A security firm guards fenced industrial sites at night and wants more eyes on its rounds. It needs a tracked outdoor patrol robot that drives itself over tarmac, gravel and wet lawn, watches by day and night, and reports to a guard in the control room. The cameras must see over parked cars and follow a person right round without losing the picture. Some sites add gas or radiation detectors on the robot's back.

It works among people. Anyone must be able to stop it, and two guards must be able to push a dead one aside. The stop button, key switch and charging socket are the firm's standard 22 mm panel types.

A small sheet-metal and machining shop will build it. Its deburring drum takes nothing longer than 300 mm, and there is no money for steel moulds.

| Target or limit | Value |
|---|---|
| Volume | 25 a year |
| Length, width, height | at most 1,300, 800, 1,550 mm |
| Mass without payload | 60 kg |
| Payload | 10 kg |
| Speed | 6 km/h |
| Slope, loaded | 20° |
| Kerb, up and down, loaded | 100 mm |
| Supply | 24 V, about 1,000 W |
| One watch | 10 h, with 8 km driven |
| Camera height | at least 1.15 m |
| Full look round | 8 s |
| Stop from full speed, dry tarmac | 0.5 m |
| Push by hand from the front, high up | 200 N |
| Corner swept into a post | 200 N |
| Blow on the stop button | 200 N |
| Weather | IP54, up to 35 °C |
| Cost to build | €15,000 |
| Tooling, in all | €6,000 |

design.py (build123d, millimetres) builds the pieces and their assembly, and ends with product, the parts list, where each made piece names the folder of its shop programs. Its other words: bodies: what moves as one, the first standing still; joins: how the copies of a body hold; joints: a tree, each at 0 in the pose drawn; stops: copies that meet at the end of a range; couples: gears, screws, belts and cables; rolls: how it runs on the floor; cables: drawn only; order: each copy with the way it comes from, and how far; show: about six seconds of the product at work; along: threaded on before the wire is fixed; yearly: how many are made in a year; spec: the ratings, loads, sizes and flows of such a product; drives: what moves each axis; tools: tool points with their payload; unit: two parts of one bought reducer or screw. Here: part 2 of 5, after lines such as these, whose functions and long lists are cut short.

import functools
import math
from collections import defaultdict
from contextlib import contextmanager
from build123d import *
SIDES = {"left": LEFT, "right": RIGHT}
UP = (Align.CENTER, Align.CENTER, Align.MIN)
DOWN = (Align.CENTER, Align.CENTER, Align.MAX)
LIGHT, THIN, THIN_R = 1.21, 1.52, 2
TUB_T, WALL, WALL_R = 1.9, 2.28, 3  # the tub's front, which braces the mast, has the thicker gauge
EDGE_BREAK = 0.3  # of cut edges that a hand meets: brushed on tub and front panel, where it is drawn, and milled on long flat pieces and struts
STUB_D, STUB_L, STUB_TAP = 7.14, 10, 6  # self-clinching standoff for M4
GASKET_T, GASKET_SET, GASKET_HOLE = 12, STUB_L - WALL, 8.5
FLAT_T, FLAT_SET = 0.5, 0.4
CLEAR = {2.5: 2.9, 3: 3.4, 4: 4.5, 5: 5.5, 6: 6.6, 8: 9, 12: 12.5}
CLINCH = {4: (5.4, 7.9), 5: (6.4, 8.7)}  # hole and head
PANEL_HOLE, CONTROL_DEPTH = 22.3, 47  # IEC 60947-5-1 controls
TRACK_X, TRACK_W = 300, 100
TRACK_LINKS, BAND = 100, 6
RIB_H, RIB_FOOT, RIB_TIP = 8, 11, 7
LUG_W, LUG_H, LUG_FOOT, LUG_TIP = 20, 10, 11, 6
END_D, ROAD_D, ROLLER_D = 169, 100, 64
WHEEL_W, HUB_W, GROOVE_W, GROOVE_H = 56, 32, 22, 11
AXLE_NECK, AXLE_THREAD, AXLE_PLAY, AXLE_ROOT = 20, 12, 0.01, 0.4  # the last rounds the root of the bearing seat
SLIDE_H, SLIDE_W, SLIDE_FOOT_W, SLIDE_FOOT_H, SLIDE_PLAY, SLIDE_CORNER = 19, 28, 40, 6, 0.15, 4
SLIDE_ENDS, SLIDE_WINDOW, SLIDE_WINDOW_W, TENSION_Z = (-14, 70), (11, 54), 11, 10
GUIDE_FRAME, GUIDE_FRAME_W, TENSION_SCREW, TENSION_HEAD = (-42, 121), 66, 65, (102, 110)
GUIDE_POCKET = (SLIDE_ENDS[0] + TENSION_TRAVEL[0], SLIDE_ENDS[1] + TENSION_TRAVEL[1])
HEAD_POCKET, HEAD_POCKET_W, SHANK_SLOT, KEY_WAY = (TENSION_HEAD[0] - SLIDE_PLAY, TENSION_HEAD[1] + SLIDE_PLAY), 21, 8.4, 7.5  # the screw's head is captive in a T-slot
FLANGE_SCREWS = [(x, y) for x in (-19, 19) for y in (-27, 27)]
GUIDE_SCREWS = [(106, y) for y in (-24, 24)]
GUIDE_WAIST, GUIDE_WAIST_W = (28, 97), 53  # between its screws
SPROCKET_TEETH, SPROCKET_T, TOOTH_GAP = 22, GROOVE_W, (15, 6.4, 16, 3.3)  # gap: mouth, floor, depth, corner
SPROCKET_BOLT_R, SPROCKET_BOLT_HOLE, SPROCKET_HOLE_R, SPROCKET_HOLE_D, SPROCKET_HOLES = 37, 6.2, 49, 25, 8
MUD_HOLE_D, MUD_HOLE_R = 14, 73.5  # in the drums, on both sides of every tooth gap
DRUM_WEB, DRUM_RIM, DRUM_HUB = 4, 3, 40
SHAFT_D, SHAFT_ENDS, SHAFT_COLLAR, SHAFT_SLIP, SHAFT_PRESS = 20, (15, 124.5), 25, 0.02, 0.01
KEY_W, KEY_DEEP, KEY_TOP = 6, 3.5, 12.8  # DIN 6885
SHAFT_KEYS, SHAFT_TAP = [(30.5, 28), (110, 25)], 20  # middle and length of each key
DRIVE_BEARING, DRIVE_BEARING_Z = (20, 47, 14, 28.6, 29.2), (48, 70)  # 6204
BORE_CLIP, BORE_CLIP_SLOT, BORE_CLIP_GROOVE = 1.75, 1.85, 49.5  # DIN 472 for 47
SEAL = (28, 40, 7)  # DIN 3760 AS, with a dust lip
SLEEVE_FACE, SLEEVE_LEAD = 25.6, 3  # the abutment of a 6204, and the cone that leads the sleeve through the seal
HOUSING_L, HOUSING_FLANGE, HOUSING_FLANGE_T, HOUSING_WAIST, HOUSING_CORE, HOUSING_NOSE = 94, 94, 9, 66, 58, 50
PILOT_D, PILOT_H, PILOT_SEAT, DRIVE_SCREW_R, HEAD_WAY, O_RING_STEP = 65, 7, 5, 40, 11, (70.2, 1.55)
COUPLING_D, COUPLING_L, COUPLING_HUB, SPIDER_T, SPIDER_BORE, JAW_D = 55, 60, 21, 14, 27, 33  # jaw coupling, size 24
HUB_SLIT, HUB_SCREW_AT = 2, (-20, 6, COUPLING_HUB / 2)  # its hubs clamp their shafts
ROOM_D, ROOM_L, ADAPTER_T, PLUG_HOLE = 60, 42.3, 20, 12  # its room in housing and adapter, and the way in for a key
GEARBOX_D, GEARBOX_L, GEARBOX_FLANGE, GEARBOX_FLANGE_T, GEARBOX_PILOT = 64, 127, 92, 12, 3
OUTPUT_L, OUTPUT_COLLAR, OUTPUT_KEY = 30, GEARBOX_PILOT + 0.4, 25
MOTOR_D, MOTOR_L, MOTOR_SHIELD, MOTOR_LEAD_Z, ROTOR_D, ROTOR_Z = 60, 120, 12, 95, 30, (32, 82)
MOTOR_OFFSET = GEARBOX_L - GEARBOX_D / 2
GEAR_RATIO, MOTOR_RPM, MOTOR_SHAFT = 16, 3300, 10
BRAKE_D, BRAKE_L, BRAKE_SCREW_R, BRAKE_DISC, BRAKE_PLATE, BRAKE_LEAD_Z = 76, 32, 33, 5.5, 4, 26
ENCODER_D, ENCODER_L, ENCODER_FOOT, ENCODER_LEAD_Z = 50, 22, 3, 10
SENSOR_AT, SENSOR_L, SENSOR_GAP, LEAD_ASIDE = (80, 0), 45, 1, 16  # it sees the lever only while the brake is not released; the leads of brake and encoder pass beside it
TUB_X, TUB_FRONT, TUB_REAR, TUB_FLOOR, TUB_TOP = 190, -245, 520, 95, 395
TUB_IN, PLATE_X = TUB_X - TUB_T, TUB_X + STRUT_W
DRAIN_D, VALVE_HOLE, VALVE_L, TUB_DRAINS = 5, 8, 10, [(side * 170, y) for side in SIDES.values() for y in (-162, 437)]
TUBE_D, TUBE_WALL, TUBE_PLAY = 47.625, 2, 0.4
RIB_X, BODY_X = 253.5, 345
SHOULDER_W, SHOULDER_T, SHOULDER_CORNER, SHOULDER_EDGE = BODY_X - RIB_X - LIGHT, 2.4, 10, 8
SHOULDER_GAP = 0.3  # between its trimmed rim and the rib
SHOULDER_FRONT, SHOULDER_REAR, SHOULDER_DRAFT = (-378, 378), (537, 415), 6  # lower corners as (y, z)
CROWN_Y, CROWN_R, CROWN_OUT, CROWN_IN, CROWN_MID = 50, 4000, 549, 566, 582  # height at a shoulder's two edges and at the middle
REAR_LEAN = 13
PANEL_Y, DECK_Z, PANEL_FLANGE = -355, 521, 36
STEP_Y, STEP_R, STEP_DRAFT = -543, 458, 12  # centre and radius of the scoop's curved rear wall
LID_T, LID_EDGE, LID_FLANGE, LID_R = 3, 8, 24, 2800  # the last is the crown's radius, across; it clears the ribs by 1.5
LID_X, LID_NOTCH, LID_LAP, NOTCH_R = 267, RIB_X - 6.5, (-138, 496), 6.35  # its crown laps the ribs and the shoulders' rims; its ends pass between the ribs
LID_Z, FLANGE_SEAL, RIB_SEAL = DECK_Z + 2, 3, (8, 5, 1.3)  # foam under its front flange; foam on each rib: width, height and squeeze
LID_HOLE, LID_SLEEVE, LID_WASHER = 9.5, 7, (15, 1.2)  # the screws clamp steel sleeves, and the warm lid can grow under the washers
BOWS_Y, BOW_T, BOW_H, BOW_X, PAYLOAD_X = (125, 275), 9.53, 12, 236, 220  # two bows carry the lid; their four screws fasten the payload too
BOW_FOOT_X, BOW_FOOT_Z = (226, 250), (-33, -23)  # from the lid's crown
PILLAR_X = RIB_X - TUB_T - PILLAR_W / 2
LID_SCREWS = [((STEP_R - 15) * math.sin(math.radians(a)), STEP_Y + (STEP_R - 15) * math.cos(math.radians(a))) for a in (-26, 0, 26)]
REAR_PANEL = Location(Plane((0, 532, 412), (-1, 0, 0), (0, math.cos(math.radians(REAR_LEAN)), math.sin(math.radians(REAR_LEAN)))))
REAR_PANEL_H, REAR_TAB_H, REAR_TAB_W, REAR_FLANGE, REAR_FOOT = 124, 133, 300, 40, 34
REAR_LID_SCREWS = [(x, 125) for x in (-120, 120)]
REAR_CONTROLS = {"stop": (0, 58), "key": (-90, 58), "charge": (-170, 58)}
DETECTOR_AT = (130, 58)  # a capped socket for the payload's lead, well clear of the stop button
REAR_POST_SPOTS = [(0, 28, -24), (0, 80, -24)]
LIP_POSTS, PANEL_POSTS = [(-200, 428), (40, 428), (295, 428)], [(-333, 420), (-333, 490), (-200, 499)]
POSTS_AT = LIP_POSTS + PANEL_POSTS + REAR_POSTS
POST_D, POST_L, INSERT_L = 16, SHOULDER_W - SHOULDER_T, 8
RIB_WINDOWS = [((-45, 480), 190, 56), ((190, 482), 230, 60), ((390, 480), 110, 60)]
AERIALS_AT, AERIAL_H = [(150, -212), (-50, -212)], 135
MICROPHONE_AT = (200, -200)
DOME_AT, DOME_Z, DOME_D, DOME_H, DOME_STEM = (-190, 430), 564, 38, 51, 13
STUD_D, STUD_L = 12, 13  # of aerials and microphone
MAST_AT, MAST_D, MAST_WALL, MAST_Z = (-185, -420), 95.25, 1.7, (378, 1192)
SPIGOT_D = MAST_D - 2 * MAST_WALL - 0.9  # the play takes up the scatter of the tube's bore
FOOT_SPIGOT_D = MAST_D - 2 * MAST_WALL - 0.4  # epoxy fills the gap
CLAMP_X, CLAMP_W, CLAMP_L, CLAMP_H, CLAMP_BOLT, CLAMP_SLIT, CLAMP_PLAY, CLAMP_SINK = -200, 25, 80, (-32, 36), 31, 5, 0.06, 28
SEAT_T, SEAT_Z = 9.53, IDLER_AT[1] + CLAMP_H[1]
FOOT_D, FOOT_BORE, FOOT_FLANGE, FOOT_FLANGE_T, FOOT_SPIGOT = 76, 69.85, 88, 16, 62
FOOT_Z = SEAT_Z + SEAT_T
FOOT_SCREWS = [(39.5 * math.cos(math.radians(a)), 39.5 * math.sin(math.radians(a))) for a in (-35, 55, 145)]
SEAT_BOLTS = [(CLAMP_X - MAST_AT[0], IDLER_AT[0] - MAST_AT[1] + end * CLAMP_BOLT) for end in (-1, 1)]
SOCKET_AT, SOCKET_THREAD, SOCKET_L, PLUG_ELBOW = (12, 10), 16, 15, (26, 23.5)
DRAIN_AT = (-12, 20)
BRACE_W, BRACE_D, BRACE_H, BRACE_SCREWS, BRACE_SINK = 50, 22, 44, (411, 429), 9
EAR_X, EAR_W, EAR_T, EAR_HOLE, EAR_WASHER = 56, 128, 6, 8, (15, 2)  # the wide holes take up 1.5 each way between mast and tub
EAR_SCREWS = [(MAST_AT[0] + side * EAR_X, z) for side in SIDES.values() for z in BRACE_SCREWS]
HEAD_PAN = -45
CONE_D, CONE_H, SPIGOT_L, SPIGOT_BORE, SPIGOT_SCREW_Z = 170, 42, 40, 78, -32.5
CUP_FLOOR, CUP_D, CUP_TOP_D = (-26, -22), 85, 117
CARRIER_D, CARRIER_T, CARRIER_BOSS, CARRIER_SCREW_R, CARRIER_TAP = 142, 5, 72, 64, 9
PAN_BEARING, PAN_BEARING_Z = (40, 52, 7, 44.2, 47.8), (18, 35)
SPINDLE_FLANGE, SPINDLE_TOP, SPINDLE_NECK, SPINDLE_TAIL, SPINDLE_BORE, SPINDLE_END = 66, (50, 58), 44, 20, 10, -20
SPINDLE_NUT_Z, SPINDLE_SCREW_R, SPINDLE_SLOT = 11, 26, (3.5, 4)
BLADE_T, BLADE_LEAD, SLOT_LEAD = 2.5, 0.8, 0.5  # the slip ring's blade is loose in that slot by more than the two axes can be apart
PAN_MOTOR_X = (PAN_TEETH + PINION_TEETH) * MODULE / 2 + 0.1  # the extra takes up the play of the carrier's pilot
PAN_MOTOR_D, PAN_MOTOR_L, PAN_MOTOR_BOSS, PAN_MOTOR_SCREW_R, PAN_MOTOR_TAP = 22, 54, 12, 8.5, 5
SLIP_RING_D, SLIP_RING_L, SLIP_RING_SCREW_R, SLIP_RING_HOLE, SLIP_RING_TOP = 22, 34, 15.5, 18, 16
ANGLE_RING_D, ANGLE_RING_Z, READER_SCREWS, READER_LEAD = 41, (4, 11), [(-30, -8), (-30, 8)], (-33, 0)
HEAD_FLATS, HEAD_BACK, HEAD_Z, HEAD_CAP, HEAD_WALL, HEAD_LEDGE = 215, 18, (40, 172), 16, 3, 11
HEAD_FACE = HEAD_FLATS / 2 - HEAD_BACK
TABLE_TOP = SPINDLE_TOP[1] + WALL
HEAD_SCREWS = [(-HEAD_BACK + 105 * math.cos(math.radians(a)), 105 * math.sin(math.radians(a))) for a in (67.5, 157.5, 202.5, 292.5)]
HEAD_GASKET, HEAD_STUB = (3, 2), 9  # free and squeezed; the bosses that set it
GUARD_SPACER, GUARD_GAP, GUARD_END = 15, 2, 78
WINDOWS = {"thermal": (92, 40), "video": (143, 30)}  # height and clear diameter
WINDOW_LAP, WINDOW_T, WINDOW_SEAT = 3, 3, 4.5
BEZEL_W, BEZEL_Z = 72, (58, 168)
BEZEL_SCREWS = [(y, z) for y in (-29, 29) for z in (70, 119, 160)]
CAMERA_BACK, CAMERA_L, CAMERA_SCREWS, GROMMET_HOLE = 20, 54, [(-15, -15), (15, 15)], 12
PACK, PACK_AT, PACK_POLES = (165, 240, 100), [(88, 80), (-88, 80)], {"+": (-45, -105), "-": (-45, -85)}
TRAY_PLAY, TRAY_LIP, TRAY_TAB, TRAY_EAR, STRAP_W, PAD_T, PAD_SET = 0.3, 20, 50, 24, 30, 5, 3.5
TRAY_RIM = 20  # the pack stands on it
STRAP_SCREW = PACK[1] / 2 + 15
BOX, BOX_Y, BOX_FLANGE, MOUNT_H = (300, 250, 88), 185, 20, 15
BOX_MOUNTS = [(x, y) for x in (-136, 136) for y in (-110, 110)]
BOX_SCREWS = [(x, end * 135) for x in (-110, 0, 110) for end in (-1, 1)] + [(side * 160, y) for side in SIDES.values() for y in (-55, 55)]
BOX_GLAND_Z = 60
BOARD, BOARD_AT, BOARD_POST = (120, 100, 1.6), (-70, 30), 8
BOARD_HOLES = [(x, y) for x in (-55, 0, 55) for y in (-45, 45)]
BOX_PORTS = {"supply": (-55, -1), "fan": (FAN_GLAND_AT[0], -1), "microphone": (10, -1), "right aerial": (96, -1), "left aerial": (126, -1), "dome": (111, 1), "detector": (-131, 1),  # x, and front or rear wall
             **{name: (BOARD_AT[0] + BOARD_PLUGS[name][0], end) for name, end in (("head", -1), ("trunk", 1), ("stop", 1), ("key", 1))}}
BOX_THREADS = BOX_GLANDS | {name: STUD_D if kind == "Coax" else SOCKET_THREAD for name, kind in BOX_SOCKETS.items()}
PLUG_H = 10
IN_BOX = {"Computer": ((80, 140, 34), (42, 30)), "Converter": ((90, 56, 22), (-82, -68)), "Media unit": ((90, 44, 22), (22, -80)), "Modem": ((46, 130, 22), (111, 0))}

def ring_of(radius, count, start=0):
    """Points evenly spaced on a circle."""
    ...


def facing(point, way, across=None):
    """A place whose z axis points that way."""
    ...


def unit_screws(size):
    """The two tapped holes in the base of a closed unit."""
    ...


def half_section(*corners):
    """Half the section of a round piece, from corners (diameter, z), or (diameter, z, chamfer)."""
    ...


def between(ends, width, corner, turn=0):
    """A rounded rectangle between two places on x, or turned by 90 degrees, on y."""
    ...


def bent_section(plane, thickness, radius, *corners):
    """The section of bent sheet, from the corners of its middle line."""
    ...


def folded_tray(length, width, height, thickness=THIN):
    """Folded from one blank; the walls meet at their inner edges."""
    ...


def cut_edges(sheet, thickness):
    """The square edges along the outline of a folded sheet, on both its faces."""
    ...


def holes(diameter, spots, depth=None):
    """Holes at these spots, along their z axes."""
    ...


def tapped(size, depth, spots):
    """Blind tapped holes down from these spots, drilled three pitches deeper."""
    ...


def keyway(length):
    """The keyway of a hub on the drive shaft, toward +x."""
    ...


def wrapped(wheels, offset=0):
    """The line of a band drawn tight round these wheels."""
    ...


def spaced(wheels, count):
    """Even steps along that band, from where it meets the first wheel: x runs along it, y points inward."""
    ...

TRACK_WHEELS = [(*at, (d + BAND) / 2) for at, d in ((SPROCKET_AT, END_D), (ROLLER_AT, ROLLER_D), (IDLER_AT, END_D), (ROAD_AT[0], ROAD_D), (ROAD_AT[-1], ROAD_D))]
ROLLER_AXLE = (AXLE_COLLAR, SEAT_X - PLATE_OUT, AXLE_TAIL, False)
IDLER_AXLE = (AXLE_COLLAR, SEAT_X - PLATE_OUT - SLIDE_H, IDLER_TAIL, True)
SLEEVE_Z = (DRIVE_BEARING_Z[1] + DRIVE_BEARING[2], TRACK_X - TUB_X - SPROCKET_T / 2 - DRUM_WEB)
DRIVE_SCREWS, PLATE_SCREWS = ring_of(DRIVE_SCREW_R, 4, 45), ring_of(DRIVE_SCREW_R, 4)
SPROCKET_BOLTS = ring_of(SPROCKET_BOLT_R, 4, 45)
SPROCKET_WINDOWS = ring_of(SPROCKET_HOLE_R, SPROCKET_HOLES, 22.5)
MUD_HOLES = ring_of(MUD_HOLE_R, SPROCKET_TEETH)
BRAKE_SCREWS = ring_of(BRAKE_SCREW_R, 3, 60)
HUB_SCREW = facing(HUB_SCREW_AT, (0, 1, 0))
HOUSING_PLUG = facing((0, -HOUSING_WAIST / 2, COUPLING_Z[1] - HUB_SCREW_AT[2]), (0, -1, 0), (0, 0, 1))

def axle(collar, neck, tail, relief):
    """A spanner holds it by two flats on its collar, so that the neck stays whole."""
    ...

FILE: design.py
def make_roller_axle():
    return axle(*ROLLER_AXLE)


def make_idler_axle():
    return axle(*IDLER_AXLE)


def make_slide_block():
    """Carries the idler's axle; the tension screw runs through its rear end into the window."""
    with BuildPart() as block:
        extrude(between(SLIDE_ENDS, SLIDE_FOOT_W, SLIDE_CORNER + 1), SLIDE_FOOT_H)
        extrude(between(SLIDE_ENDS, SLIDE_W, SLIDE_CORNER + 1), SLIDE_H)
        extrude(between(SLIDE_WINDOW, SLIDE_WINDOW_W, SLIDE_CORNER), SLIDE_H, mode=Mode.SUBTRACT)
        Hole(AXLE_THREAD / 2)
        holes(8, [facing((SLIDE_ENDS[1], 0, TENSION_Z), (1, 0, 0))], 20)
    return block.part


def make_slide_guide():
    """A frame whose lips hold the block on the side plate; its rear wall bears the tension screw's head, and lets a key through."""
    with BuildPart() as guide:
        with BuildSketch():
            add(between(GUIDE_FRAME, GUIDE_FRAME_W, 5))
            with Locations(*[(0, way * GUIDE_WAIST_W) for way in (-1, 1)]):
                add(between(GUIDE_WAIST, GUIDE_WAIST_W, 10), mode=Mode.SUBTRACT)
        extrude(amount=SLIDE_H)
        extrude(between(GUIDE_POCKET, SLIDE_FOOT_W + 2 * SLIDE_PLAY, SLIDE_CORNER), SLIDE_FOOT_H + SLIDE_PLAY, mode=Mode.SUBTRACT)
        extrude(between(GUIDE_POCKET, SLIDE_W + 4 * SLIDE_PLAY, SLIDE_CORNER), SLIDE_H, mode=Mode.SUBTRACT)
        extrude(between(HEAD_POCKET, HEAD_POCKET_W, 3.5), SLIDE_H, mode=Mode.SUBTRACT)
        extrude(between((GUIDE_POCKET[1] - 2, HEAD_POCKET[0] + 2), SHANK_SLOT, 1), SLIDE_H, mode=Mode.SUBTRACT)
        holes(CLEAR[5], FLANGE_SCREWS)
        holes(5, GUIDE_SCREWS)
        holes(KEY_WAY, [facing((GUIDE_FRAME[1], 0, TENSION_Z), (1, 0, 0))], 15)
    return guide.part


# ---------------------------------------------------------------- track drive

def make_bearing_housing():
    """Stands between tub and side plate, and takes coupling, bearings and seal; the hole in its underside drains it, and lets a key reach the hub's screw."""
    span, bore, shoulder = PLATE_X - TUB_X, DRIVE_BEARING[1], SLEEVE_Z[0]
    clip, (step_d, step_h) = DRIVE_BEARING_Z[0], O_RING_STEP
    with BuildPart() as housing:
        revolve(half_section((step_d, 0), (HOUSING_FLANGE, 0, 0.5), (HOUSING_FLANGE, HOUSING_FLANGE_T, 0.5), (HOUSING_WAIST, HOUSING_FLANGE_T), (HOUSING_WAIST, span - HOUSING_FLANGE_T),
                             (HOUSING_FLANGE, span - HOUSING_FLANGE_T, 0.5), (HOUSING_FLANGE, span, 0.5), (HOUSING_CORE, span), (HOUSING_CORE, shoulder + 2.5, 1), (HOUSING_NOSE, shoulder + 2.5),
                             (HOUSING_NOSE, HOUSING_L, 0.5), (SEAL[1], HOUSING_L, 0.5), (SEAL[1], shoulder), (bore, shoulder), (bore, clip), (BORE_CLIP_GROOVE, clip),
                             (BORE_CLIP_GROOVE, clip - BORE_CLIP_SLOT), (bore, clip - BORE_CLIP_SLOT), (bore, ROOM_L, 0.5), (ROOM_D, ROOM_L), (ROOM_D, PILOT_SEAT), (PILOT_D, PILOT_SEAT),
                             (PILOT_D, step_h, 0.3), (step_d, step_h)), Axis.Z)
        holes(CLEAR[6], DRIVE_SCREWS)
        holes(HEAD_WAY, [(*at, span) for at in DRIVE_SCREWS], HOUSING_FLANGE_T)
        holes(6, [(*at, span) for at in PLATE_SCREWS], HOUSING_FLANGE_T)
        holes(PLUG_HOLE, [HOUSING_PLUG], HOUSING_WAIST - ROOM_D)
    return housing.part


def make_gearbox_adapter():
    """Sets the gearbox back for the coupling; its bore centres the gearbox, its spigot enters the housing."""
    spigot = PILOT_D - 0.04
    with BuildPart() as adapter:
        revolve(half_section((ROOM_D, -ADAPTER_T, 0.5), (GEARBOX_FLANGE, -ADAPTER_T, 0.5), (GEARBOX_FLANGE, 0, 0.5), (spigot, 0), (spigot, PILOT_H, 0.5), (ROOM_D, PILOT_H, 0.3)), Axis.Z)
        holes(CLEAR[6], DRIVE_SCREWS)
    return adapter.part


def make_gearbox_gasket():
    """Between adapter and tub; it closes the pilot's and the screws' holes."""
    with BuildPart() as gasket:
        Cylinder(GEARBOX_FLANGE / 2 + 2, FLAT_T, align=UP)
        Hole(PILOT_D / 2 + 0.25)
        holes(CLEAR[6], DRIVE_SCREWS)
    return gasket.part


def make_drive_shaft():
    """The bearings are pressed on up to the collar; the coupling's hub clamps one end, and the end screw the sprocket on the other."""
    slip, seat, (start, end) = SHAFT_D - SHAFT_SLIP, SHAFT_D + SHAFT_PRESS, SHAFT_ENDS
    inner, outer = DRIVE_BEARING_Z
    collar = inner + DRIVE_BEARING[2]
    with BuildPart() as shaft:
        revolve(half_section((0, start), (slip, start, 0.5), (slip, inner - 0.5), (seat, inner), (seat, collar), (SHAFT_COLLAR, collar, 0.3), (SHAFT_COLLAR, outer, 0.3), (seat, outer),
                             (seat, SLEEVE_Z[0] - 0.5), (slip, SLEEVE_Z[0]), (slip, end, 0.5), (0, end)), Axis.Z)
        tapped(8, SHAFT_TAP, [Pos(0, 0, end)])
        with BuildSketch(Plane.YZ.offset(SHAFT_D / 2 - KEY_DEEP)):
            for middle, length in SHAFT_KEYS:
                with Locations((0, middle)):
                    SlotOverall(length, KEY_W, rotation=90)
        extrude(amount=KEY_W, mode=Mode.SUBTRACT)
    return shaft.part


def make_seal_sleeve(stock=0):
    """Spaces the sprocket from the outer bearing, and is set with sealant; the seal's lips run on it. stock: what is left a side for the grinder."""
    length, bore, track = SLEEVE_Z[1] - SLEEVE_Z[0], SHAFT_D - 2 * stock, SEAL[0] + 2 * stock
    with BuildPart() as sleeve:
        revolve(half_section((bore, 0, 0.3 + stock), (SLEEVE_FACE, 0), (track, SLEEVE_LEAD * (track - SLEEVE_FACE) / (SEAL[0] - SLEEVE_FACE)), (track, length, 0.3 + stock), (bore, length, 0.3 + stock)), Axis.Z)
    return sleeve.part


def make_sensor_bracket():
    """Lies under two of the brake's screws, and holds the release sensor before the lever."""
    screws = BRAKE_SCREWS[::2]
    with BuildPart() as bracket:
        with BuildSketch():
            add(Face(wrapped([(*SENSOR_AT, STUD_D), *[(*at, 6) for at in screws]])))
            Circle(ENCODER_D / 2 + 1, mode=Mode.SUBTRACT)
        extrude(amount=WALL)
        holes(CLEAR[4], screws)
        holes(STUD_D + 0.4, [SENSOR_AT])
    return bracket.part


def tooth_gap():
    mouth, floor, depth, corner = TOOTH_GAP
    with BuildSketch() as gap:
        Polygon((-depth, -floor / 2), (0, -mouth / 2), (0, mouth / 2), (-depth, floor / 2), align=None)
        fillet(gap.vertices().group_by(Axis.X)[0], corner)
    return gap.sketch


def make_sprocket():
    with BuildPart() as sprocket:
        with BuildSketch():
            Circle(END_D / 2)
            with PolarLocations(END_D / 2, SPROCKET_TEETH):
                add(tooth_gap(), mode=Mode.SUBTRACT)
        extrude(amount=SPROCKET_T)
        Hole(DRUM_HUB / 2 + 0.05)
        holes(SPROCKET_BOLT_HOLE, SPROCKET_BOLTS)
        holes(SPROCKET_HOLE_D, SPROCKET_WINDOWS)
    return sprocket.part


def make_sprocket_drum():
    """One on each side of the sprocket: the band runs on its rim, the lugs pass between the two webs and squeeze dirt out through them, and the two keyed hubs meet."""
    hub, rim, dish = -SPROCKET_T / 2, (WHEEL_W - SPROCKET_T) / 2, END_D - 2 * DRUM_RIM
    with BuildPart() as drum:
        revolve(half_section((SHAFT_D, hub, 0.5), (DRUM_HUB, hub, 0.5), (DRUM_HUB, 0), (END_D, 0, 1), (END_D, rim, 1), (dish, rim, 0.5), (dish, DRUM_WEB), (SHAFT_D, DRUM_WEB, 0.5)), Axis.Z)
        keyway(WHEEL_W)
        holes(SPROCKET_BOLT_HOLE, SPROCKET_BOLTS)
        holes(SPROCKET_HOLE_D, SPROCKET_WINDOWS)
        holes(MUD_HOLE_D, MUD_HOLES)
    return drum.part


# ---------------------------------------------------------------- body

def shoulder_outline(out, inset=0):
    """A shoulder's outline at that distance from its rib; x runs rearward, y up."""
    share = 1 - out / SHOULDER_W
    grow, crown = SHOULDER_DRAFT * share - inset, CROWN_OUT + (CROWN_IN - CROWN_OUT) * share - inset
    (front, front_z), (rear, rear_z) = SHOULDER_FRONT, SHOULDER_REAR
    heel = rear + SHOULDER_DRAFT * share - inset * math.tan(math.radians(45 + REAR_LEAN / 2))
    with BuildSketch(Plane.XY.offset(out)) as outline:
        Polygon((front - grow, front_z - grow), (heel, rear_z - grow), (heel - 200 * math.tan(math.radians(REAR_LEAN)), rear_z - grow + 200), (front - grow + 5, front_z + 240), align=None)
        with Locations((CROWN_Y, crown - CROWN_R)):
            Circle(CROWN_R, mode=Mode.INTERSECT)
        fillet(outline.vertices(), SHOULDER_CORNER - inset)
    return outline.sketch


def shoulder_form(inset, start):
    """The solid shape of the left shoulder, or with an inset the room inside it."""
    with BuildPart() as form:
        loft([shoulder_outline(start, inset), shoulder_outline(SHOULDER_W - inset, inset)], ruled=True)
        fillet(form.faces().sort_by(Axis.Z)[-1].edges(), SHOULDER_EDGE - inset)
    return form.part


@functools.cache
def make_left_shoulder():
    with BuildPart() as shoulder:
        add(shoulder_form(0, SHOULDER_GAP))
        add(shoulder_form(SHOULDER_T, -1), mode=Mode.SUBTRACT)
    return shoulder.part


def make_right_shoulder():
    with BuildPart() as shoulder:
        add(mirror(make_left_shoulder(), Plane.YZ, mode=Mode.PRIVATE))
    return shoulder.part


def make_shoulder_rib():
    """Closes a shoulder's inner side, and is the side wall of the scoop."""
    with BuildPart() as rib:
        extrude(shoulder_outline(0), LIGHT, dir=(0, 0, 1))
        with BuildSketch():
            for at, length, height in RIB_WINDOWS:
                with Locations(at):
                    RectangleRounded(length, height, 20)
        extrude(amount=LIGHT, mode=Mode.SUBTRACT)
        holes(CLEAR[5], POSTS_AT)
    return rib.part


def make_shoulder_post():
    """Bonded into a shoulder; its free end takes a threaded insert."""
    with BuildPart() as post:
        Cylinder(POST_D / 2, POST_L, align=UP)
        Cylinder(3, INSERT_L + 6, align=UP, mode=Mode.SUBTRACT)
    return post.part


def lid_form(inset=0, half=LID_X + 20):
    """The solid under the lid's outer face, or with an inset under its inner one: crown, scoop wall, rear lip, aerial pad."""
    top, across, floor = CROWN_MID - inset, LID_R - inset, LID_Z + LID_T - inset
    lean, swing = math.tan(math.radians(STEP_DRAFT)), Axis((0, CROWN_Y, CROWN_MID - CROWN_R), (1, 0, 0))
    with BuildSketch(Plane.XZ.offset(-CROWN_Y)) as crown:
        with Locations((0, top - across)):
            Ellipse(across, across)
        with Locations((0, top)):
            Rectangle(2 * half, 240, mode=Mode.INTERSECT)
    with BuildPart() as form:
        revolve(crown.sketch.faces()[0].rotate(swing, -9), swing, 15)
        split(bisect_by=Plane.XY.offset(LID_Z - 12))
        split(bisect_by=Plane(REAR_PANEL).offset(LID_T - inset), keep=Keep.BOTTOM)
        with Locations((0, STEP_Y, floor)):
            foot = STEP_R + inset * math.tan(math.radians(45 - STEP_DRAFT / 2))
            Cone(foot, foot + 100 * lean, 100, rotation=(0, 0, -90), align=UP, mode=Mode.SUBTRACT)
        fillet(form.faces().filter_by(GeomType.REVOLUTION)[0].edges().filter_by(lambda e: abs(e.center().X) < half - 1), LID_EDGE - inset)
        fillet(form.edges().filter_by(GeomType.CIRCLE).filter_by(lambda e: abs(e.center().Z - floor) < 0.01), LID_T + inset)
        with Locations((*DOME_AT, DOME_Z - inset)):
            Cone(36 - 0.4 * inset, 22 - 0.4 * inset, 14, align=DOWN)
        fillet(form.edges().filter_by(GeomType.CIRCLE).filter_by(lambda e: (e.arc_center - Vector(*DOME_AT, DOME_Z - inset)).length < 0.01), LID_EDGE - inset)
    return form.part


def across_lid(y):
    """The place on the lid's crown at that y, square to it."""
    return Pos(0, CROWN_Y, CROWN_MID - CROWN_R) * Rot(-math.degrees(math.asin((y - CROWN_Y) / CROWN_R)), 0, 0) * Pos(0, 0, CROWN_R)


def on_crown(x):
    """From there, the place on the lid's outer face at that x."""
    return Pos(0, 0, -LID_R) * Rot(0, math.degrees(math.asin(x / LID_R)), 0) * Pos(0, 0, LID_R)


PAYLOAD_POINTS = [across_lid(y) * on_crown(side * PAYLOAD_X) for y in BOWS_Y for side in SIDES.values()]
BOW_SCREWS = [(side * PILLAR_X, 0) for side in SIDES.values()]


def lid_notches():
    """The four corners, where scoop wall and rear lip pass between the ribs."""
    with BuildSketch() as notches:
        with Locations(*[(side * (LID_NOTCH + 20), end + way * 50) for side in SIDES.values() for end, way in zip(LID_LAP, (-1, 1))]):
            RectangleRounded(40, 100, NOTCH_R)
    return notches.sketch


def make_lid():
    """Sheds the rain onto the shoulders, into the scoop and over the rear panel."""
    with BuildPart() as lid:
        add(lid_form(0, LID_X))
        add(lid_form(LID_T), mode=Mode.SUBTRACT)
        split(bisect_by=Plane.XY.offset(LID_Z))
        extrude(lid_notches(), CROWN_MID, mode=Mode.SUBTRACT)
        holes(2 * (STEP_R - LID_FLANGE), [(0, STEP_Y)])
        holes(LID_HOLE, LID_SCREWS)
        holes(STUD_D + 0.5, [DOME_AT])
        holes(LID_HOLE, [REAR_PANEL * Pos(at) for at in REAR_LID_SCREWS] + PAYLOAD_POINTS, 2 * LID_T)
    return lid.part


def lid_section(inset):
    """The room under the lid beside a rib, from that far inside its outer face; x runs rearward, y up."""
    def wall(z):
        return STEP_Y + math.sqrt((STEP_R + inset + (z - LID_Z - LID_T) * math.tan(math.radians(STEP_DRAFT))) ** 2 - LID_NOTCH ** 2), z

    def lip(z):
        return REAR_PANEL.position.Y + (LID_T - inset) / math.cos(math.radians(REAR_LEAN)) - (z - REAR_PANEL.position.Z) * math.tan(math.radians(REAR_LEAN)), z

    with BuildSketch() as section:
        Polygon(wall(DECK_Z), lip(DECK_Z), lip(CROWN_MID), wall(CROWN_MID), align=None)
        with Locations((CROWN_Y, CROWN_MID - CROWN_R)):
            Circle(CROWN_R - LID_R + math.sqrt(LID_R ** 2 - (RIB_X - RIB_SEAL[0] / 2) ** 2) - inset, mode=Mode.INTERSECT)
        fillet(section.vertices().filter_by(lambda v: v.Y > LID_Z), max(LID_EDGE - inset, 2))
    return section.sketch


def make_rib_seal():
    """Soft foam, stuck on a rib's inner face: the lid's crown lies on it, and the notches' edges press its ends."""
    width, height, squeeze = RIB_SEAL
    with BuildPart() as band:
        with BuildSketch():
            add(lid_section(LID_T - squeeze))
            add(lid_section(LID_T - squeeze + height), mode=Mode.SUBTRACT)
            with Locations(tuple((REAR_PANEL * Pos(0, REAR_PANEL_H)).position)[1:]):
                Rectangle(REAR_FLANGE, REAR_FLANGE, REAR_LEAN, align=(Align.CENTER, Align.MAX), mode=Mode.SUBTRACT)
        extrude(amount=width)
    return band.part


def make_flange_seal():
    """Foam on the scoop's floor, under the lid's front flange."""
    with BuildPart() as band:
        with BuildSketch():
            with Locations((0, STEP_Y)):
                Circle(STEP_R - LID_T)
                Circle(STEP_R - LID_FLANGE, mode=Mode.SUBTRACT)
                Rectangle(2 * LID_NOTCH, STEP_R, align=(Align.CENTER, Align.MIN), mode=Mode.INTERSECT)
        extrude(amount=FLANGE_SEAL)
        holes(LID_SLEEVE + 0.5, LID_SCREWS)
    return band.part


def bow_blank():
    """An arch across the lid's underside, with a foot at each end; the origin is on the lid's crown."""
    with BuildPart() as arch:
        with BuildSketch(Plane.XZ):
            with Locations((0, -LID_R)):
                Circle(LID_R - LID_T)
                Circle(LID_R - LID_T - BOW_H, mode=Mode.SUBTRACT)
            Rectangle(2 * BOW_X, -2 * BOW_FOOT_Z[0], mode=Mode.INTERSECT)
            with Locations(*[(side * sum(BOW_FOOT_X) / 2, sum(BOW_FOOT_Z) / 2) for side in SIDES.values()]):
                Rectangle(BOW_FOOT_X[1] - BOW_FOOT_X[0], BOW_FOOT_Z[1] - BOW_FOOT_Z[0])
        extrude(amount=BOW_T / 2, both=True)
    return arch.part


def make_lid_bow():
    with BuildPart() as bow:
        add(bow_blank())
        holes(4, [on_crown(side * PAYLOAD_X) for side in SIDES.values()], 2 * BOW_H)
        holes(CLEAR[5], BOW_SCREWS)
    return bow.part


def front_panel_blank():
    """The flat front and the floor of the scoop in one, flanged at both sides."""
    face, deck, side, bend = PANEL_Y + THIN / 2, DECK_Z - THIN / 2, RIB_X - THIN / 2, THIN + THIN_R
    low = SHOULDER_FRONT[1]
    with BuildPart() as panel:
        extrude(bent_section(Plane.YZ, THIN, THIN_R, (face, low), (face, deck), (0, deck)), RIB_X - bend, both=True)
        with Locations((0, STEP_Y)):
            Cylinder(STEP_R + 25, 2 * CROWN_MID, mode=Mode.INTERSECT)
        extrude(bent_section(Plane.XY.offset(low), THIN, THIN_R, (-side, PANEL_Y + PANEL_FLANGE), (-side, face), (side, face), (side, PANEL_Y + PANEL_FLANGE)), DECK_Z - bend - 2 - low, dir=(0, 0, 1))
        extrude(bent_section(Plane.XZ.offset(-PANEL_Y - PANEL_FLANGE - 2), THIN, THIN_R, (-side, DECK_Z - PANEL_FLANGE), (-side, deck), (side, deck), (side, DECK_Z - PANEL_FLANGE)), 180, dir=(0, 1, 0))
        holes(CLEAR[5], [facing((0, *at), (1, 0, 0)) for at in PANEL_POSTS])
        holes(EAR_HOLE, [facing((x, face, z), (0, 1, 0)) for x, z in EAR_SCREWS], THIN)
        holes(STUD_D + 0.3, [*AERIALS_AT, MICROPHONE_AT])
        holes(CLINCH[4][0], LID_SCREWS)
    return panel.part


def make_front_panel():
    """Its lower edge lies open under the body."""
    with BuildPart() as panel:
        add(front_panel_blank())
        chamfer([edge for edge in cut_edges(panel.part, THIN) if edge.center().Z < SHOULDER_FRONT[1] + THIN], EDGE_BREAK)
    return panel.part


def make_rear_panel():
    """The flange along its foot bears a blow on the stop button."""
    side, face, bend = RIB_X - THIN / 2, -THIN / 2, THIN + THIN_R
    with BuildPart() as panel:
        extrude(bent_section(Plane.YZ, THIN, THIN_R, (THIN / 2, -REAR_FOOT), (THIN / 2, face), (REAR_PANEL_H, face)), RIB_X - bend, both=True)
        extrude(bent_section(Plane.XZ.offset(-bend - 2), THIN, THIN_R, (-side, -REAR_FLANGE), (-side, face), (side, face), (side, -REAR_FLANGE)), REAR_PANEL_H - bend - 2, dir=(0, 1, 0))
        extrude(between((REAR_PANEL_H / 2, REAR_TAB_H), REAR_TAB_W, 6, 90), THIN, dir=(0, 0, -1))
        holes(PANEL_HOLE, REAR_CONTROLS.values())
        holes(SOCKET_THREAD + 0.4, [DETECTOR_AT])
        holes(CLINCH[4][0], REAR_LID_SCREWS)
        holes(CLEAR[5], [facing(spot, (1, 0, 0)) for spot in REAR_POST_SPOTS])
    return panel.part


# ---------------------------------------------------------------- mast

def make_mast_clamp():
    """A slit collar on the cross tube, with a flat top for the mast's seat; x runs rearward, y up."""
    low, top = CLAMP_H
    with BuildPart() as clamp:
        with BuildSketch():
            with Locations((0, (low + top) / 2)):
                RectangleRounded(CLAMP_L, top - low, 2)
            Circle((TUBE_D + CLAMP_PLAY) / 2, mode=Mode.SUBTRACT)
            Rectangle(CLAMP_L, CLAMP_SLIT, align=(Align.MAX, Align.CENTER), mode=Mode.SUBTRACT)
        extrude(amount=CLAMP_W)
        holes(6, [facing((-CLAMP_BOLT, 0, CLAMP_W / 2), (0, 1, 0))])
        holes(CLEAR[6], [facing((-CLAMP_BOLT, low, CLAMP_W / 2), (0, -1, 0))], -low)
        with Locations(facing((CLAMP_BOLT, low, CLAMP_W / 2), (0, -1, 0))):
            CounterBoreHole(CLEAR[6] / 2, HEAD_WAY / 2, CLAMP_SINK)
    return clamp.part


def make_mast_seat():
    with BuildPart() as seat:
        extrude(Face(wrapped([(0, 0, FOOT_FLANGE / 2 + 1), (*SEAT_BOLTS[0], 13)])), SEAT_T, dir=(0, 0, 1))
        holes(CLEAR[6], SEAT_BOLTS[:1])
        holes(6, SEAT_BOLTS[1:])
        holes(CLEAR[5], FOOT_SCREWS)
        holes(SOCKET_THREAD, [SOCKET_AT])
        holes(DRAIN_D, [DRAIN_AT])
    return seat.part

def make_mast_foot():
    """Its spigot is bonded into the mast, so that the two cannot rock."""
    shoulder = MAST_Z[0] - FOOT_Z
    top = shoulder + FOOT_SPIGOT
    with BuildPart() as foot:
        revolve(half_section((FOOT_BORE, 0, 0.5), (FOOT_FLANGE, 0, 0.5), (FOOT_FLANGE, FOOT_FLANGE_T, 0.5), (FOOT_D, FOOT_FLANGE_T), (FOOT_D, shoulder - 3), (MAST_D - 1, shoulder - 3, 0.5),
                             (MAST_D - 1, shoulder, 0.3), (FOOT_SPIGOT_D, shoulder), (FOOT_SPIGOT_D, top, 1.5), (FOOT_BORE, top, 0.5)), Axis.Z)
        tapped(5, 10, [Pos(at) * Rot(180, 0, 0) for at in FOOT_SCREWS])
        holes(6, [facing((0, FOOT_SPIGOT_D / 2, z - FOOT_Z), (0, 1, 0)) for z in BRACE_SCREWS], 15)
    return foot.part


def round_spigot(radius, z):
    """The four places of the screws that hold the pan housing, facing outward."""
    return [facing((radius * x, radius * y, z), (x, y, 0)) for x, y in ring_of(1, 4, 45)]


def make_mast():
    length = MAST_Z[1] - MAST_Z[0]
    with BuildPart() as mast:
        Cylinder(MAST_D / 2, length, align=UP)
        Hole(MAST_D / 2 - MAST_WALL)
        holes(CLEAR[6], [facing((0, MAST_D / 2, z - MAST_Z[0]), (0, 1, 0)) for z in BRACE_SCREWS], 2 * MAST_WALL)
        holes(CLEAR[5], [Rot(0, 0, HEAD_PAN) * spot for spot in round_spigot(MAST_D / 2, length + SPIGOT_SCREW_Z)], 2 * MAST_WALL)
    return mast.part


def make_mast_brace():
    """A saddle screwed to the mast, with two ears that are screwed to the tub from the front; about the mast's axis."""
    back, levels = PANEL_Y - MAST_AT[1], [z - sum(BRACE_SCREWS) / 2 for z in BRACE_SCREWS]
    with BuildPart() as brace:
        with BuildSketch() as outline:
            with Locations((0, back)):
                Rectangle(BRACE_W, BRACE_D, align=(Align.CENTER, Align.MAX))
                Rectangle(EAR_W, EAR_T, align=(Align.CENTER, Align.MAX))
            fillet(outline.vertices().filter_by(lambda v: abs(v.X) < EAR_X and abs(v.Y - back + EAR_T) < 0.1), 7)
            Circle(MAST_D / 2, mode=Mode.SUBTRACT)
        extrude(amount=BRACE_H / 2, both=True)
        with Locations(*[facing((0, back, z), (0, 1, 0)) for z in levels]):
            CounterBoreHole(CLEAR[6] / 2, HEAD_WAY / 2, BRACE_SINK)
        holes(EAR_HOLE, [facing((side * EAR_X, back, z), (0, 1, 0)) for side in SIDES.values() for z in levels])
    return brace.part


# ---------------------------------------------------------------- pan drive and head

PAN_MOTOR_SCREWS = [(PAN_MOTOR_X + x, y) for x, y in ring_of(PAN_MOTOR_SCREW_R, 4, 45)]
SLIP_RING_SCREWS = ring_of(SLIP_RING_SCREW_R, 3, 60)
CARRIER_SCREWS = ring_of(CARRIER_SCREW_R, 4, 45)
SPINDLE_SCREWS = ring_of(SPINDLE_SCREW_R, 4)
READER_HOLE, MOTOR_RELIEF = 7, PAN_MOTOR_D + 1


def make_pan_housing():
    """The dark cone: a spigot for the mast, and a cup whose floor carries motor and slip ring."""
    under, floor = CUP_FLOOR
    ledge = CONE_H - CARRIER_T
    with BuildPart() as housing:
        revolve(half_section((SPIGOT_BORE, -SPIGOT_L, 0.5), (SPIGOT_D, -SPIGOT_L, 1.5), (SPIGOT_D, 0), (MAST_D, 0), (CONE_D, CONE_H - 3), (CONE_D, CONE_H, 0.5), (CARRIER_D, CONE_H, 0.5),
                             (CARRIER_D, ledge), (CUP_TOP_D, ledge), (CUP_TOP_D, 18), (CUP_D, 2), (CUP_D, floor), (SLIP_RING_HOLE, floor), (SLIP_RING_HOLE, under), (SPIGOT_BORE, under)), Axis.Z)
        with Locations((PAN_MOTOR_X, 0, under)):
            Cylinder(MOTOR_RELIEF / 2, SPIGOT_L, align=DOWN, mode=Mode.SUBTRACT)
        for diameter, spots in ((PAN_MOTOR_BOSS, [(PAN_MOTOR_X, 0)]), (CLEAR[2.5], PAN_MOTOR_SCREWS), (3, SLIP_RING_SCREWS), (READER_HOLE, [READER_LEAD])):
            with Locations(*[(*at, under) for at in spots]):
                Cylinder(diameter / 2, floor - under, align=UP, mode=Mode.SUBTRACT)
        tapped(4, CARRIER_TAP, [(*at, ledge) for at in CARRIER_SCREWS])
        holes(5, round_spigot(SPIGOT_D / 2, SPIGOT_SCREW_Z), 9)
    return housing.part


def make_bearing_carrier():
    """Closes the cone; a shoulder in its boss spaces the two bearings, which are set with retaining compound."""
    seat, (low, high), rim, ledge = PAN_BEARING[1] + 0.03, PAN_BEARING_Z, CARRIER_D - 0.2, CONE_H - CARRIER_T
    with BuildPart() as carrier:
        revolve(half_section((seat, low, 0.3), (CARRIER_BOSS, low, 0.5), (CARRIER_BOSS, ledge), (rim, ledge, 0.5), (rim, CONE_H, 0.3), (seat, CONE_H, 0.3), (seat, high), (seat - 3, high),
                             (seat - 3, low + PAN_BEARING[2]), (seat, low + PAN_BEARING[2])), Axis.Z)
        holes(CLEAR[4], CARRIER_SCREWS)
        tapped(3, 8, [Pos(*at, low) * Rot(180, 0, 0) for at in READER_SCREWS])
    return carrier.part


def make_spindle():
    """Hollow for the camera leads; the slot in its end turns the slip ring."""
    seat, tail, (under, top) = PAN_BEARING[0] - 0.01, SPINDLE_TAIL - 0.02, SPINDLE_TOP
    with BuildPart() as spindle:
        revolve(half_section((SPINDLE_BORE, SPINDLE_END, 0.5), (tail, SPINDLE_END, 0.5), (tail, SPINDLE_NUT_Z), (seat, SPINDLE_NUT_Z, 0.7), (seat, CONE_H), (SPINDLE_NECK, CONE_H, 0.3),
                             (SPINDLE_NECK, under), (SPINDLE_FLANGE, under, 0.5), (SPINDLE_FLANGE, top, 0.5), (28, top, 1), (28, 24), (SPINDLE_BORE, 18)), Axis.Z)
        holes(4, SPINDLE_SCREWS)
        with Locations((0, 0, SPINDLE_END)):
            Box(SPINDLE_FLANGE, *SPINDLE_SLOT, align=UP, mode=Mode.SUBTRACT)
        with BuildSketch(Plane.YZ):
            with Locations((0, SPINDLE_END)):
                RegularPolygon(SPINDLE_SLOT[0] / 2 + SLOT_LEAD, 4)  # chamfers the slot's mouth
        extrude(amount=SPINDLE_TAIL, both=True, mode=Mode.SUBTRACT)
    return spindle.part


def make_bearing_spacer():
    """Between the inner rings, so that the ring nut clamps both."""
    length = PAN_BEARING_Z[1] - PAN_BEARING_Z[0] - PAN_BEARING[2]
    with BuildPart() as spacer:
        revolve(half_section((PAN_BEARING[0] + 0.05, 0, 0.3), (SPINDLE_NECK, 0, 0.3), (SPINDLE_NECK, length, 0.3), (PAN_BEARING[0] + 0.05, length, 0.3)), Axis.Z)
    return spacer.part


def head_outline(inset, z=0):
    with BuildSketch(Plane.XY.offset(z)) as outline:
        with Locations((-HEAD_BACK, 0)):
            RegularPolygon(HEAD_FLATS / 2 - inset, 8, major_radius=False, rotation=22.5)
        fillet(outline.vertices(), 3)
    return outline.sketch


def make_turntable():
    with BuildPart() as table:
        extrude(head_outline(HEAD_WALL + 0.5), WALL)
        Hole(9)
        holes(CLEAR[4], SPINDLE_SCREWS + HEAD_SCREWS)
    return table.part


def make_head_guard():
    """Turns with the head and fills the crescent between skirt and cone, so that no finger is drawn into it."""
    with BuildPart() as guard:
        extrude(head_outline(HEAD_WALL + 0.5), THIN)
        Hole(CONE_D / 2 + GUARD_GAP)
        split(bisect_by=Plane.YZ.offset(GUARD_END), keep=Keep.BOTTOM)
        holes(CLEAR[4], HEAD_SCREWS)
    return guard.part


def make_head_gasket():
    with BuildPart() as gasket:
        extrude(head_outline(HEAD_WALL + 0.5), HEAD_GASKET[0])
        extrude(head_outline(HEAD_LEDGE + 9), HEAD_GASKET[0], mode=Mode.SUBTRACT)
        holes(HEAD_STUB, HEAD_SCREWS)
    return gasket.part


def on_face(y, z, depth=0):
    """A place on the head's window face, looking out."""
    return facing((HEAD_FACE - depth, y, z), (1, 0, 0), (0, 1, 0))


def make_head_shell():
    """Eight facets under a low cap; its rim hangs over the cone as a drip skirt."""
    (rim, eave), ledge = HEAD_Z, TABLE_TOP + HEAD_GASKET[1]
    with BuildPart() as shell:
        skin = loft([head_outline(0, rim), head_outline(0, eave), head_outline(HEAD_CAP - 2, eave + HEAD_CAP)], ruled=True)
        loft([head_outline(HEAD_WALL, rim), head_outline(HEAD_WALL, ledge)], mode=Mode.SUBTRACT)
        loft([head_outline(HEAD_LEDGE, ledge), head_outline(HEAD_LEDGE, ledge + 3), head_outline(HEAD_WALL, ledge + 4 + HEAD_LEDGE), head_outline(HEAD_WALL, eave - 1),
              head_outline(HEAD_CAP - 1, eave + HEAD_CAP - HEAD_WALL)], ruled=True, mode=Mode.SUBTRACT)
        with Locations((HEAD_FACE - 1, 0, ledge + 1)):
            Box(HEAD_LEDGE - 1.5, BEZEL_W + 2, eave + HEAD_CAP - ledge - 2, align=(Align.MAX, Align.CENTER, Align.MIN))  # thickens the window face
        with Locations(*[(*at, ledge) for at in HEAD_SCREWS]):
            Cylinder(8.5, eave + HEAD_CAP - ledge - 1, align=UP)
        with Locations(*[(*at, TABLE_TOP) for at in HEAD_SCREWS]):
            Cylinder(HEAD_STUB / 2, HEAD_GASKET[1], align=UP)
            Cylinder(2.5, INSERT_L + 4, align=UP, mode=Mode.SUBTRACT)
        add(skin, mode=Mode.INTERSECT)
        for z, clear in WINDOWS.values():
            with Locations(on_face(0, z)):
                CounterBoreHole(clear / 2, clear / 2 + WINDOW_LAP + 0.3, WINDOW_SEAT, HEAD_LEDGE + 2)
        holes(4, [on_face(*at) for at in BEZEL_SCREWS], 8)
    return shell.part


def make_window_bezel():
    with BuildPart() as bezel:
        with BuildSketch():
            with Locations((0, sum(BEZEL_Z) / 2)):
                RectangleRounded(BEZEL_W, BEZEL_Z[1] - BEZEL_Z[0], 6)
        extrude(amount=WALL)
        for z, clear in WINDOWS.values():
            holes(clear, [(0, z)])
        holes(CLEAR[3], BEZEL_SCREWS)
    return bezel.part


def make_camera_bracket():
    foot, back = TABLE_TOP + WALL / 2, CAMERA_BACK - WALL / 2
    with BuildPart() as bracket:
        extrude(bent_section(Plane.XZ, WALL, WALL_R, (-SPINDLE_SCREW_R - 8, foot), (back, foot), (back, WINDOWS["video"][0] + 22)), SPINDLE_SCREW_R + 8, both=True)
        Hole(GROMMET_HOLE / 2)
        holes(CLEAR[4], SPINDLE_SCREWS[1:])
        for z, _ in WINDOWS.values():
            holes(14, [facing((back, 0, z), (1, 0, 0))], WALL)
            holes(CLEAR[3], [facing((back, across, z + up), (1, 0, 0)) for across, up in CAMERA_SCREWS], WALL)
    return bracket.part


# ---------------------------------------------------------------- battery trays and electronics box

def make_battery_tray():
    """Low lips at the sides; the tall end tabs take the strap."""
    x, y, floor, ear = PACK[0] / 2 + TRAY_PLAY + THIN / 2, PACK[1] / 2 + TRAY_PLAY + THIN / 2, THIN / 2, THIN / 2 + PACK[2] + PAD_SET
    flat = THIN_R + THIN / 2
    with BuildPart() as tray:
        extrude(bent_section(Plane.XZ, THIN, THIN_R, (-x, TRAY_LIP), (-x, floor), (x, floor), (x, TRAY_LIP)), y - flat - 2, both=True)
        extrude(bent_section(Plane.YZ, THIN, THIN_R, (-y - TRAY_EAR, ear), (-y, ear), (-y, floor), (y, floor), (y, ear), (y + TRAY_EAR, ear)), TRAY_TAB / 2, both=True)
        with BuildSketch():
            RectangleRounded(PACK[0] - 2 * TRAY_RIM, PACK[1] - 2 * TRAY_RIM, 10)
        extrude(amount=THIN, mode=Mode.SUBTRACT)
        holes(CLINCH[4][0], [(0, end * STRAP_SCREW) for end in (-1, 1)])
    return tray.part


def make_battery_strap():
    with BuildPart() as strap:
        with BuildSketch():
            RectangleRounded(STRAP_W, 2 * STRAP_SCREW + 20, 5)
        extrude(amount=WALL)
        holes(CLEAR[4], [(0, end * STRAP_SCREW) for end in (-1, 1)])
    return strap.part


def make_battery_pad():
    with BuildPart() as pad:
        with BuildSketch():
            RectangleRounded(STRAP_W, PACK[1] - 20, 3)
        extrude(amount=PAD_T)
    return pad.part


def box_port(name):
    """The place of a gland or socket on the box's outside."""
    x, end = BOX_PORTS[name]
    return facing((x, end * BOX[1] / 2, BOX_GLAND_Z), (0, end, 0), (1, 0, 0))


def make_electronics_box():
    """The units stand on its floor, which the fan cools from below."""
    with BuildPart() as box:
        add(folded_tray(*BOX, LIGHT))
        for name, thread in BOX_THREADS.items():
            holes(thread + 0.4, [box_port(name)], 2 * LIGHT)
        holes(CLEAR[4], BOX_MOUNTS + [Pos(stand) * Pos(at) for size, stand in IN_BOX.values() for at in unit_screws(size)])
        holes(CLEAR[3], [Pos(BOARD_AT) * Pos(at) for at in BOARD_HOLES])
    return box.part


def box_top(thickness, hole, window=True):
    with BuildPart() as top:
        with BuildSketch():
            RectangleRounded(BOX[0] + 2 * BOX_FLANGE, BOX[1] + 2 * BOX_FLANGE, BOX_FLANGE)
            if window:
                RectangleRounded(BOX[0] - 6, BOX[1] - 6, 5, mode=Mode.SUBTRACT)
        extrude(amount=thickness)
        holes(hole, BOX_SCREWS)
    return top.part


def make_box_rim():
    """Welded on the walls, it gives the gasket a seat round the corners too."""
    return box_top(WALL, STUB_D)


def make_box_gasket():
    return box_top(GASKET_T, GASKET_HOLE)


def make_box_lid():
    return box_top(THIN, CLEAR[4], window=False)


def make_controller_board():
    with BuildPart() as board:
        with BuildSketch():
            RectangleRounded(*BOARD[:2], 3)
        extrude(amount=BOARD[2])
        holes(3.2, BOARD_HOLES)
    return board.part


# ---------------------------------------------------------------- bought: track, bearings, seals

def turned(*corners):
    with BuildPart() as piece:
        revolve(half_section(*corners), Axis.Z)
    return piece.part


def ring(bore, outside, width):
    return turned((bore, 0), (outside, 0), (outside, width), (bore, width))


def hexagon(flats, height, z=0, mode=Mode.ADD):
    add(Solid.extrude(Face(Wire.make_polygon([(*at, z) for at in ring_of(flats / math.sqrt(3), 6)])), (0, 0, height)), mode=mode)


def make_track():
    steps = spaced(TRACK_WHEELS, TRACK_LINKS)
    with BuildPart() as track:
        with BuildSketch():
            add(Face(wrapped(TRACK_WHEELS, BAND / 2), [wrapped(TRACK_WHEELS, -BAND / 2)]))
            with Locations(*steps):
                Polygon((-RIB_FOOT / 2, -1), (-RIB_TIP / 2, -BAND / 2 - RIB_H), (RIB_TIP / 2, -BAND / 2 - RIB_H), (RIB_FOOT / 2, -1), align=None)
        extrude(amount=TRACK_W / 2, both=True)
        with BuildSketch():
            with Locations(*steps):
                Polygon((LUG_FOOT / 2, 1), (LUG_TIP / 2, BAND / 2 + LUG_H), (-LUG_TIP / 2, BAND / 2 + LUG_H), (-LUG_FOOT / 2, 1), align=None)
        extrude(amount=LUG_W / 2, both=True)
    return track.part


def make_inner_ring(bearing):
    return turned((bearing[0], 0, 0.3), (bearing[3], 0), (bearing[3], bearing[2]), (bearing[0], bearing[2], 0.3))


def make_outer_ring(bearing):
    return turned((bearing[4], 0), (bearing[1], 0, 0.3), (bearing[1], bearing[2], 0.3), (bearing[4], bearing[2]))


def make_circlip(bore, outside, thickness, gap):
    with BuildPart() as clip:
        add(ring(bore, outside, thickness))
        Box(outside, gap, 3 * thickness, align=(Align.MIN, Align.CENTER, Align.CENTER), mode=Mode.SUBTRACT)
    return clip.part


def make_shaft_seal():
    """The air side, with the dust lip, lies on z = 0; grease is packed between the lips."""
    shaft, outside, width = SEAL
    return turned((outside, 0, 0.4), (outside, width, 0.5), (outside - 3, width), (outside - 3, 2), (shaft + 4.2, 2), (shaft + 4.2, 4), (shaft + 5.6, 4.2), (shaft + 5.6, 5.6), (shaft + 3.2, 6.6),
                  (shaft, 5), (shaft + 2.8, 2), (shaft + 2.8, 1.3), (shaft, 0.7), (shaft, 0.3), (shaft + 3, 0))


def make_housing_plug():
    """A blind grommet, drawn as it lies round the housing's wall."""
    with BuildPart() as plug:
        for diameter, inner, outer in ((PLUG_HOLE + 5, HOUSING_WAIST, HOUSING_WAIST + 3), (PLUG_HOLE, ROOM_D, HOUSING_WAIST), (PLUG_HOLE + 1.4, ROOM_D - 2, ROOM_D)):
            with BuildPart():
                with Locations(facing((-PLUG_HOLE, 0, -HOUSING_WAIST / 2), (1, 0, 0), (0, 0, -1))):
                    add(ring(inner, outer, 2 * PLUG_HOLE))
                Cylinder(diameter / 2, 2 * PLUG_HOLE, mode=Mode.INTERSECT)
    return plug.part


def make_drain_valve():
    """A grommet that ends in a duckbill: water runs out, and the fan's suction shuts it."""
    with BuildPart() as valve:
        for diameter, tip, mode in ((DRAIN_D + 2, 1.4, Mode.ADD), (DRAIN_D, 0.1, Mode.SUBTRACT)):
            with BuildPart(mode=mode):
                Cylinder(diameter / 2, VALVE_L, align=UP)
                with BuildSketch(Plane.XZ):
                    Polygon((-diameter * 0.7, 0), (diameter * 0.7, 0), (tip / 2, VALVE_L), (-tip / 2, VALVE_L), align=None)
                extrude(amount=diameter, both=True, mode=Mode.INTERSECT)
        add(turned((DRAIN_D, 1.5), (VALVE_HOLE + 4, 1.5, 0.5), (VALVE_HOLE + 4, 0), (VALVE_HOLE, 0), (VALVE_HOLE, -TUB_T), (VALVE_HOLE + 1.4, -TUB_T), (VALVE_HOLE - 1, -TUB_T - 1.5), (DRAIN_D, -TUB_T - 1.5)))
    return valve.part


def make_o_ring(bore, cord):
    with BuildPart() as seal:
        Torus((bore + cord) / 2, cord / 2)
    return seal.part


def make_key(length):
    with BuildPart() as key:
        with BuildSketch():
            SlotOverall(length, KEY_W)
        extrude(amount=KEY_W)
    return key.part


def make_coupling_hub():
    """Keyed and slit, with three jaws; a screw across the slit clamps it on its shaft."""
    with BuildPart() as hub:
        revolve(half_section((SHAFT_D, 0, 0.5), (COUPLING_D, 0, 0.5), (COUPLING_D, COUPLING_HUB), (SHAFT_D, COUPLING_HUB)), Axis.Z)
        keyway(2 * COUPLING_HUB)
        Box(COUPLING_D, HUB_SLIT, COUPLING_HUB, align=(Align.MAX, Align.CENTER, Align.MIN), mode=Mode.SUBTRACT)
        with Locations(HUB_SCREW):
            Cylinder(HEAD_WAY / 2, COUPLING_D, align=UP, mode=Mode.SUBTRACT)
        holes(CLEAR[6], [HUB_SCREW], HUB_SCREW_AT[1])
        holes(6, [HUB_SCREW])
        with PolarLocations(0, 3, 30):
            add(jaw(COUPLING_HUB, (COUPLING_L + SPIDER_T) / 2))
    return hub.part


def jaw(start, end):
    with BuildPart() as sector:
        revolve(Rot(0, 0, -15) * half_section((JAW_D, start), (COUPLING_D, start), (COUPLING_D, end), (JAW_D, end)), Axis.Z, 30)
    return sector.part


def make_coupling_spider():
    """Six legs between the jaws take up what the two shafts are out of line; their nubs keep it midway between the hubs."""
    with BuildPart() as spider:
        add(ring(SPIDER_BORE, COUPLING_D, SPIDER_T))
        with PolarLocations(0, 6, 30):
            add(jaw(0, SPIDER_T), mode=Mode.SUBTRACT)
        with Locations((0, 0, SPIDER_T / 2)), PolarLocations((JAW_D + COUPLING_D) / 4, 6):
            Cylinder(2.5, COUPLING_L - 2 * COUPLING_HUB)
    return spider.part


# ---------------------------------------------------------------- bought: gearmotor, brake, encoder

def make_gearbox():
    """A planetary stage behind the flange and a bevel head behind that; the motor stands toward -x."""
    with BuildPart() as gearbox:
        Cylinder(GEARBOX_FLANGE / 2, GEARBOX_FLANGE_T, align=DOWN)
        Cylinder(GEARBOX_D / 2 - 1, GEARBOX_L - GEARBOX_D, align=DOWN)
        revolve(half_section((0, 0), (ROOM_D - 0.04, 0), (ROOM_D - 0.04, GEARBOX_PILOT, 0.3), (0, GEARBOX_PILOT)), Axis.Z)
        with BuildSketch(Plane.XY.offset(-GEARBOX_L)):
            RectangleRounded(GEARBOX_D, GEARBOX_D, 2)
        extrude(amount=GEARBOX_D)
        with Locations((0, 0, -MOTOR_OFFSET)):
            Cylinder(24, 36, mode=Mode.SUBTRACT)
            Cylinder(SHAFT_D / 2 + 0.05, GEARBOX_L, align=UP, mode=Mode.SUBTRACT)
        holes(MOTOR_SHAFT + 0.1, [facing((-GEARBOX_D / 2, 0, -MOTOR_OFFSET), (-1, 0, 0))], 20)
        holes(SHAFT_COLLAR + 0.1, [(0, 0)], 3.1)
        holes(6, DRIVE_SCREWS, GEARBOX_FLANGE_T)
    return gearbox.part


def make_gearbox_output():
    wheel_z, shaft = 7 - MOTOR_OFFSET, SHAFT_D - SHAFT_SLIP
    with BuildPart() as output:
        revolve(half_section((0, wheel_z - 24.9), (17, wheel_z - 24.9), (17, wheel_z), (44, wheel_z), (44, wheel_z + 10.9), (shaft, wheel_z + 10.9),
                             (shaft, -3), (SHAFT_COLLAR, -3), (SHAFT_COLLAR, OUTPUT_COLLAR), (shaft, OUTPUT_COLLAR), (shaft, OUTPUT_L, 0.5), (0, OUTPUT_L)), Axis.Z)
        with BuildSketch(Plane.YZ.offset(SHAFT_D / 2 - KEY_DEEP)):
            with Locations((0, OUTPUT_L - 1 - OUTPUT_KEY / 2)):
                SlotOverall(OUTPUT_KEY, KEY_W, rotation=90)
        extrude(amount=KEY_W)
    return output.part


def make_drive_motor():
    """A stator stack between two rooms for the windings' ends; the wide rear shield carries the brake."""
    (low, high), shield, bore, room = ROTOR_Z, MOTOR_L - MOTOR_SHIELD, MOTOR_SHAFT + 0.1, MOTOR_D - 5
    with BuildPart() as motor:
        revolve(half_section((bore, 0), (MOTOR_D, 0), (MOTOR_D, shield), (BRAKE_D, shield, 1), (BRAKE_D, MOTOR_L, 1), (bore, MOTOR_L), (bore, MOTOR_L - 6), (room, MOTOR_L - 6), (room, high),
                             (ROTOR_D + 1, high), (ROTOR_D + 1, low), (room, low), (room, 6), (bore, 6)), Axis.Z)
        with Locations(facing((MOTOR_D / 2 - 2, 0, MOTOR_LEAD_Z), (1, 0, 0))):
            Cylinder(8, PLUG_H + 2, align=UP)
        holes(4, [(*at, MOTOR_L) for at in BRAKE_SCREWS], MOTOR_SHIELD)
    return motor.part


def make_motor_rotor():
    """Pinion, magnets between two bearing collars, and the tail that carries brake and encoder."""
    (low, high), tail, shield = ROTOR_Z, MOTOR_L + BRAKE_L + 18, MOTOR_L - 6.1
    with BuildPart() as rotor:
        revolve(half_section((0, -20), (9, -20), (12, -10), (MOTOR_SHAFT, -10), (MOTOR_SHAFT, 6.1), (14, 6.1), (14, low), (ROTOR_D, low), (ROTOR_D, high), (14, high), (14, shield),
                             (MOTOR_SHAFT, shield), (MOTOR_SHAFT, tail, 0.5), (0, tail)), Axis.Z)
        with Locations((0, 0, MOTOR_L + 2)):
            Box(MOTOR_SHAFT / 2 + 1.2, 3, 10, align=(Align.MIN, Align.CENTER, Align.MIN))
    return rotor.part
